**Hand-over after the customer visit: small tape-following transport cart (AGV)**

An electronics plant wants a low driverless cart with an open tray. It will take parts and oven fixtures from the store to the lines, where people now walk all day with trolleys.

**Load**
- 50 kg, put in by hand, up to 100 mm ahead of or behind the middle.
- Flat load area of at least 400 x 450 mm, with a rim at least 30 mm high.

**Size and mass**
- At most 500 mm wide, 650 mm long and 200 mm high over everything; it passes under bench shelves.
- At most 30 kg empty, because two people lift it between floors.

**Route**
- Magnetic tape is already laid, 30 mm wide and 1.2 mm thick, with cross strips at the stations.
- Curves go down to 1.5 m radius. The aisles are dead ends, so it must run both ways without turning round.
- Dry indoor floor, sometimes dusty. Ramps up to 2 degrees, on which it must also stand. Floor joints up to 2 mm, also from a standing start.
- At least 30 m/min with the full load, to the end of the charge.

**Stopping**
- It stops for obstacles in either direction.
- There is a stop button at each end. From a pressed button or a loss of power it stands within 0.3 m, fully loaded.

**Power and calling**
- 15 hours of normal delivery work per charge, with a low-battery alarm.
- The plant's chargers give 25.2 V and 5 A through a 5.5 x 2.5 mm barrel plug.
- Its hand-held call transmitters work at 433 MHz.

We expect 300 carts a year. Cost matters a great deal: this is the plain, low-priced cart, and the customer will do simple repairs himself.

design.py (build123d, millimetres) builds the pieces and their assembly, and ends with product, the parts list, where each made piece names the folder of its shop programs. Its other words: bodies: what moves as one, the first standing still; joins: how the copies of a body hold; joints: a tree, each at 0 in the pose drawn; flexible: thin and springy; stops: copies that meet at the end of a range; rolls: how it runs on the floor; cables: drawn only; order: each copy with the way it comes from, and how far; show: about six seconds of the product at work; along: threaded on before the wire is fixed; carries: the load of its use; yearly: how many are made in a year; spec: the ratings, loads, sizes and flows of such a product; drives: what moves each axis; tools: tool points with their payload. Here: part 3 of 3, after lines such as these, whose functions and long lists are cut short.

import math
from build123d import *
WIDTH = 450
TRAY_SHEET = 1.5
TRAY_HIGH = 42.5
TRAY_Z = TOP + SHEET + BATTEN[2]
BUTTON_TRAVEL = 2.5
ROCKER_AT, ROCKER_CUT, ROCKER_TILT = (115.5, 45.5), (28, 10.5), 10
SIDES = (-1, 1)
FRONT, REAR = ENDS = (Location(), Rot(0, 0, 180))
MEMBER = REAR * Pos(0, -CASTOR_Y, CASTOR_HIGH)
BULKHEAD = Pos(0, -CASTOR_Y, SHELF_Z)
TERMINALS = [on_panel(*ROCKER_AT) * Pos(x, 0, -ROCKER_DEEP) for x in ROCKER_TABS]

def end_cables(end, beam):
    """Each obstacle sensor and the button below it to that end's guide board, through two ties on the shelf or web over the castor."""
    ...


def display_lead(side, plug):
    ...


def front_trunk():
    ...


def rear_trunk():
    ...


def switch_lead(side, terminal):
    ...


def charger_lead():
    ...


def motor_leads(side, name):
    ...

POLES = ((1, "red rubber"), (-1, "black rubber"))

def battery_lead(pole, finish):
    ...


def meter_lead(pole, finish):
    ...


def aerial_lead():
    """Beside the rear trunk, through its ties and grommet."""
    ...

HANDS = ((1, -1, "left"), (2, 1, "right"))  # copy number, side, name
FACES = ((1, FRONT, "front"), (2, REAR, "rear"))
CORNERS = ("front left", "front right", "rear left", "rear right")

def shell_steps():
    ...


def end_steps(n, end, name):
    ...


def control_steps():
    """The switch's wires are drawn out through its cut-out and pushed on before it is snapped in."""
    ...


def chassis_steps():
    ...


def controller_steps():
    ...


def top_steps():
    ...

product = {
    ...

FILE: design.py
    "rolls": {"along": [0, -1, 0], "wheels": [[f"{name} wheel", f"Tread-{n}"] for n, _, name in HANDS] + [[f"{name} castor", f"Castor wheel-{n}"] for n, name in enumerate(CORNERS, 1)]},
    "tools": [{"on": "Tray-1", "at": [0, 0, TRAY_Z + TRAY_SHEET], "payload_kg": 50}],
    "carries": [{"on": ["Tray-1"], "newtons": 490}],
    # Rails
    #   Battery, 19.2 to 25.2 V, 15 A: pack, two 1.5 mm2 wires, XT60, fuse F1.
    #   Charger, 25.2 V, 5 A: the 10 A socket, 2 x 0.75 mm2, blocking diodes and the 7.5 A fuse F2 to the battery. While it is live, the relays are held open.
    #   Switched, 25.2 V, 15 A: through the main switch on two 1.5 mm2 wires. Through the slow 1.5 A fuse F3 it feeds the voltmeter, the converter and the stop loop with its coils.
    #   Motor, 25.2 V, 6 A rated, 14 A peak: from the switched rail through a blocking diode and relay K1 to both bridges; rolling motors cannot feed coils or logic.
    #     A chopper holds it under 29 V as they slow down. The stop loop precharges it through 100 ohms, and the microcontroller reads it to find a welded contact.
    #   Logic, 5 V, 1 A: from the converter to the microcontroller, receiver, buzzer and encoders, and along both trunks.
    # Loads and inputs
    #   Left and right motor, 3 A rated, 7 A peak: a bridge of four 35 A MOSFETs each, with a shunt; 2 x 1.5 mm2 lead, XT30.
    #   Brake relays K2 and K3, 16 A: at rest each takes its motor off the bridge and shorts it through 1.2 ohms.
    #   Left and right encoder: counter inputs of the microcontroller; 4-core lead.
    #   Front and rear stop button: closed contacts in series with the coils of K1, K2 and K3; 2-core lead to the guide board, two cores of the trunk.
    #   Tape: 1.9 mT at the linear Hall sensors gives 190 mV at each guide board's 12-bit converter, on I2C in the 8-core trunk. They also count the cross strips that mark the stations.
    #   Obstacle sensors (3-core) and start buttons (2-core): inputs of each guide board's port expander, which also lights its lamps.
    #     The sensors are normally closed: a pulled plug, a broken core or a lost supply reads as an obstacle.
    #   Displays: I2C and 5 V from the front guide board; 4-core lead.
    #   Aerial, in its pocket in the rear panel: coaxial lead to the receiver.
    # A sheathed lead runs as one cable to its part's terminals; its cores are not drawn
    "cables": [
        *[lead(*pole) for lead in (battery_lead, meter_lead) for pole in POLES], aerial_lead(), front_trunk(), rear_trunk(),
        *[switch_lead(side, terminal) for side, terminal in zip(SIDES, TERMINALS)], charger_lead(),
        *[lead for _, side, name in HANDS for lead in motor_leads(side, name)],
        *end_cables(FRONT, BULKHEAD), *end_cables(REAR, MEMBER),
        *[display_lead(side, f"{name} display") for _, side, name in HANDS],
    ],
    "order": [*shell_steps(), *[step for face in FACES for step in end_steps(*face)], *control_steps(), *chassis_steps(), *controller_steps(), *top_steps()],
    "show": [
        {"move": {"main switch": 2 * ROCKER_TILT, "front start": BUTTON_TRAVEL}, "seconds": 0.5},
        {"move": {"roll": 600, "front start": 0}, "seconds": 2},
        {"move": {f"{name} swivel": 180 for name in CORNERS} | {"rear start": BUTTON_TRAVEL}, "seconds": 0.7},
        {"move": {"roll": 0, "rear start": 0}, "seconds": 2},
        {"move": {f"{name} swivel": 0 for name in CORNERS}, "seconds": 0.7},
    ],
    "spec": {"grams": 25000, "size": [WIDTH, None, TRAY_Z + TRAY_HIGH], "volts": 25.2, "run_hours": 15},
}
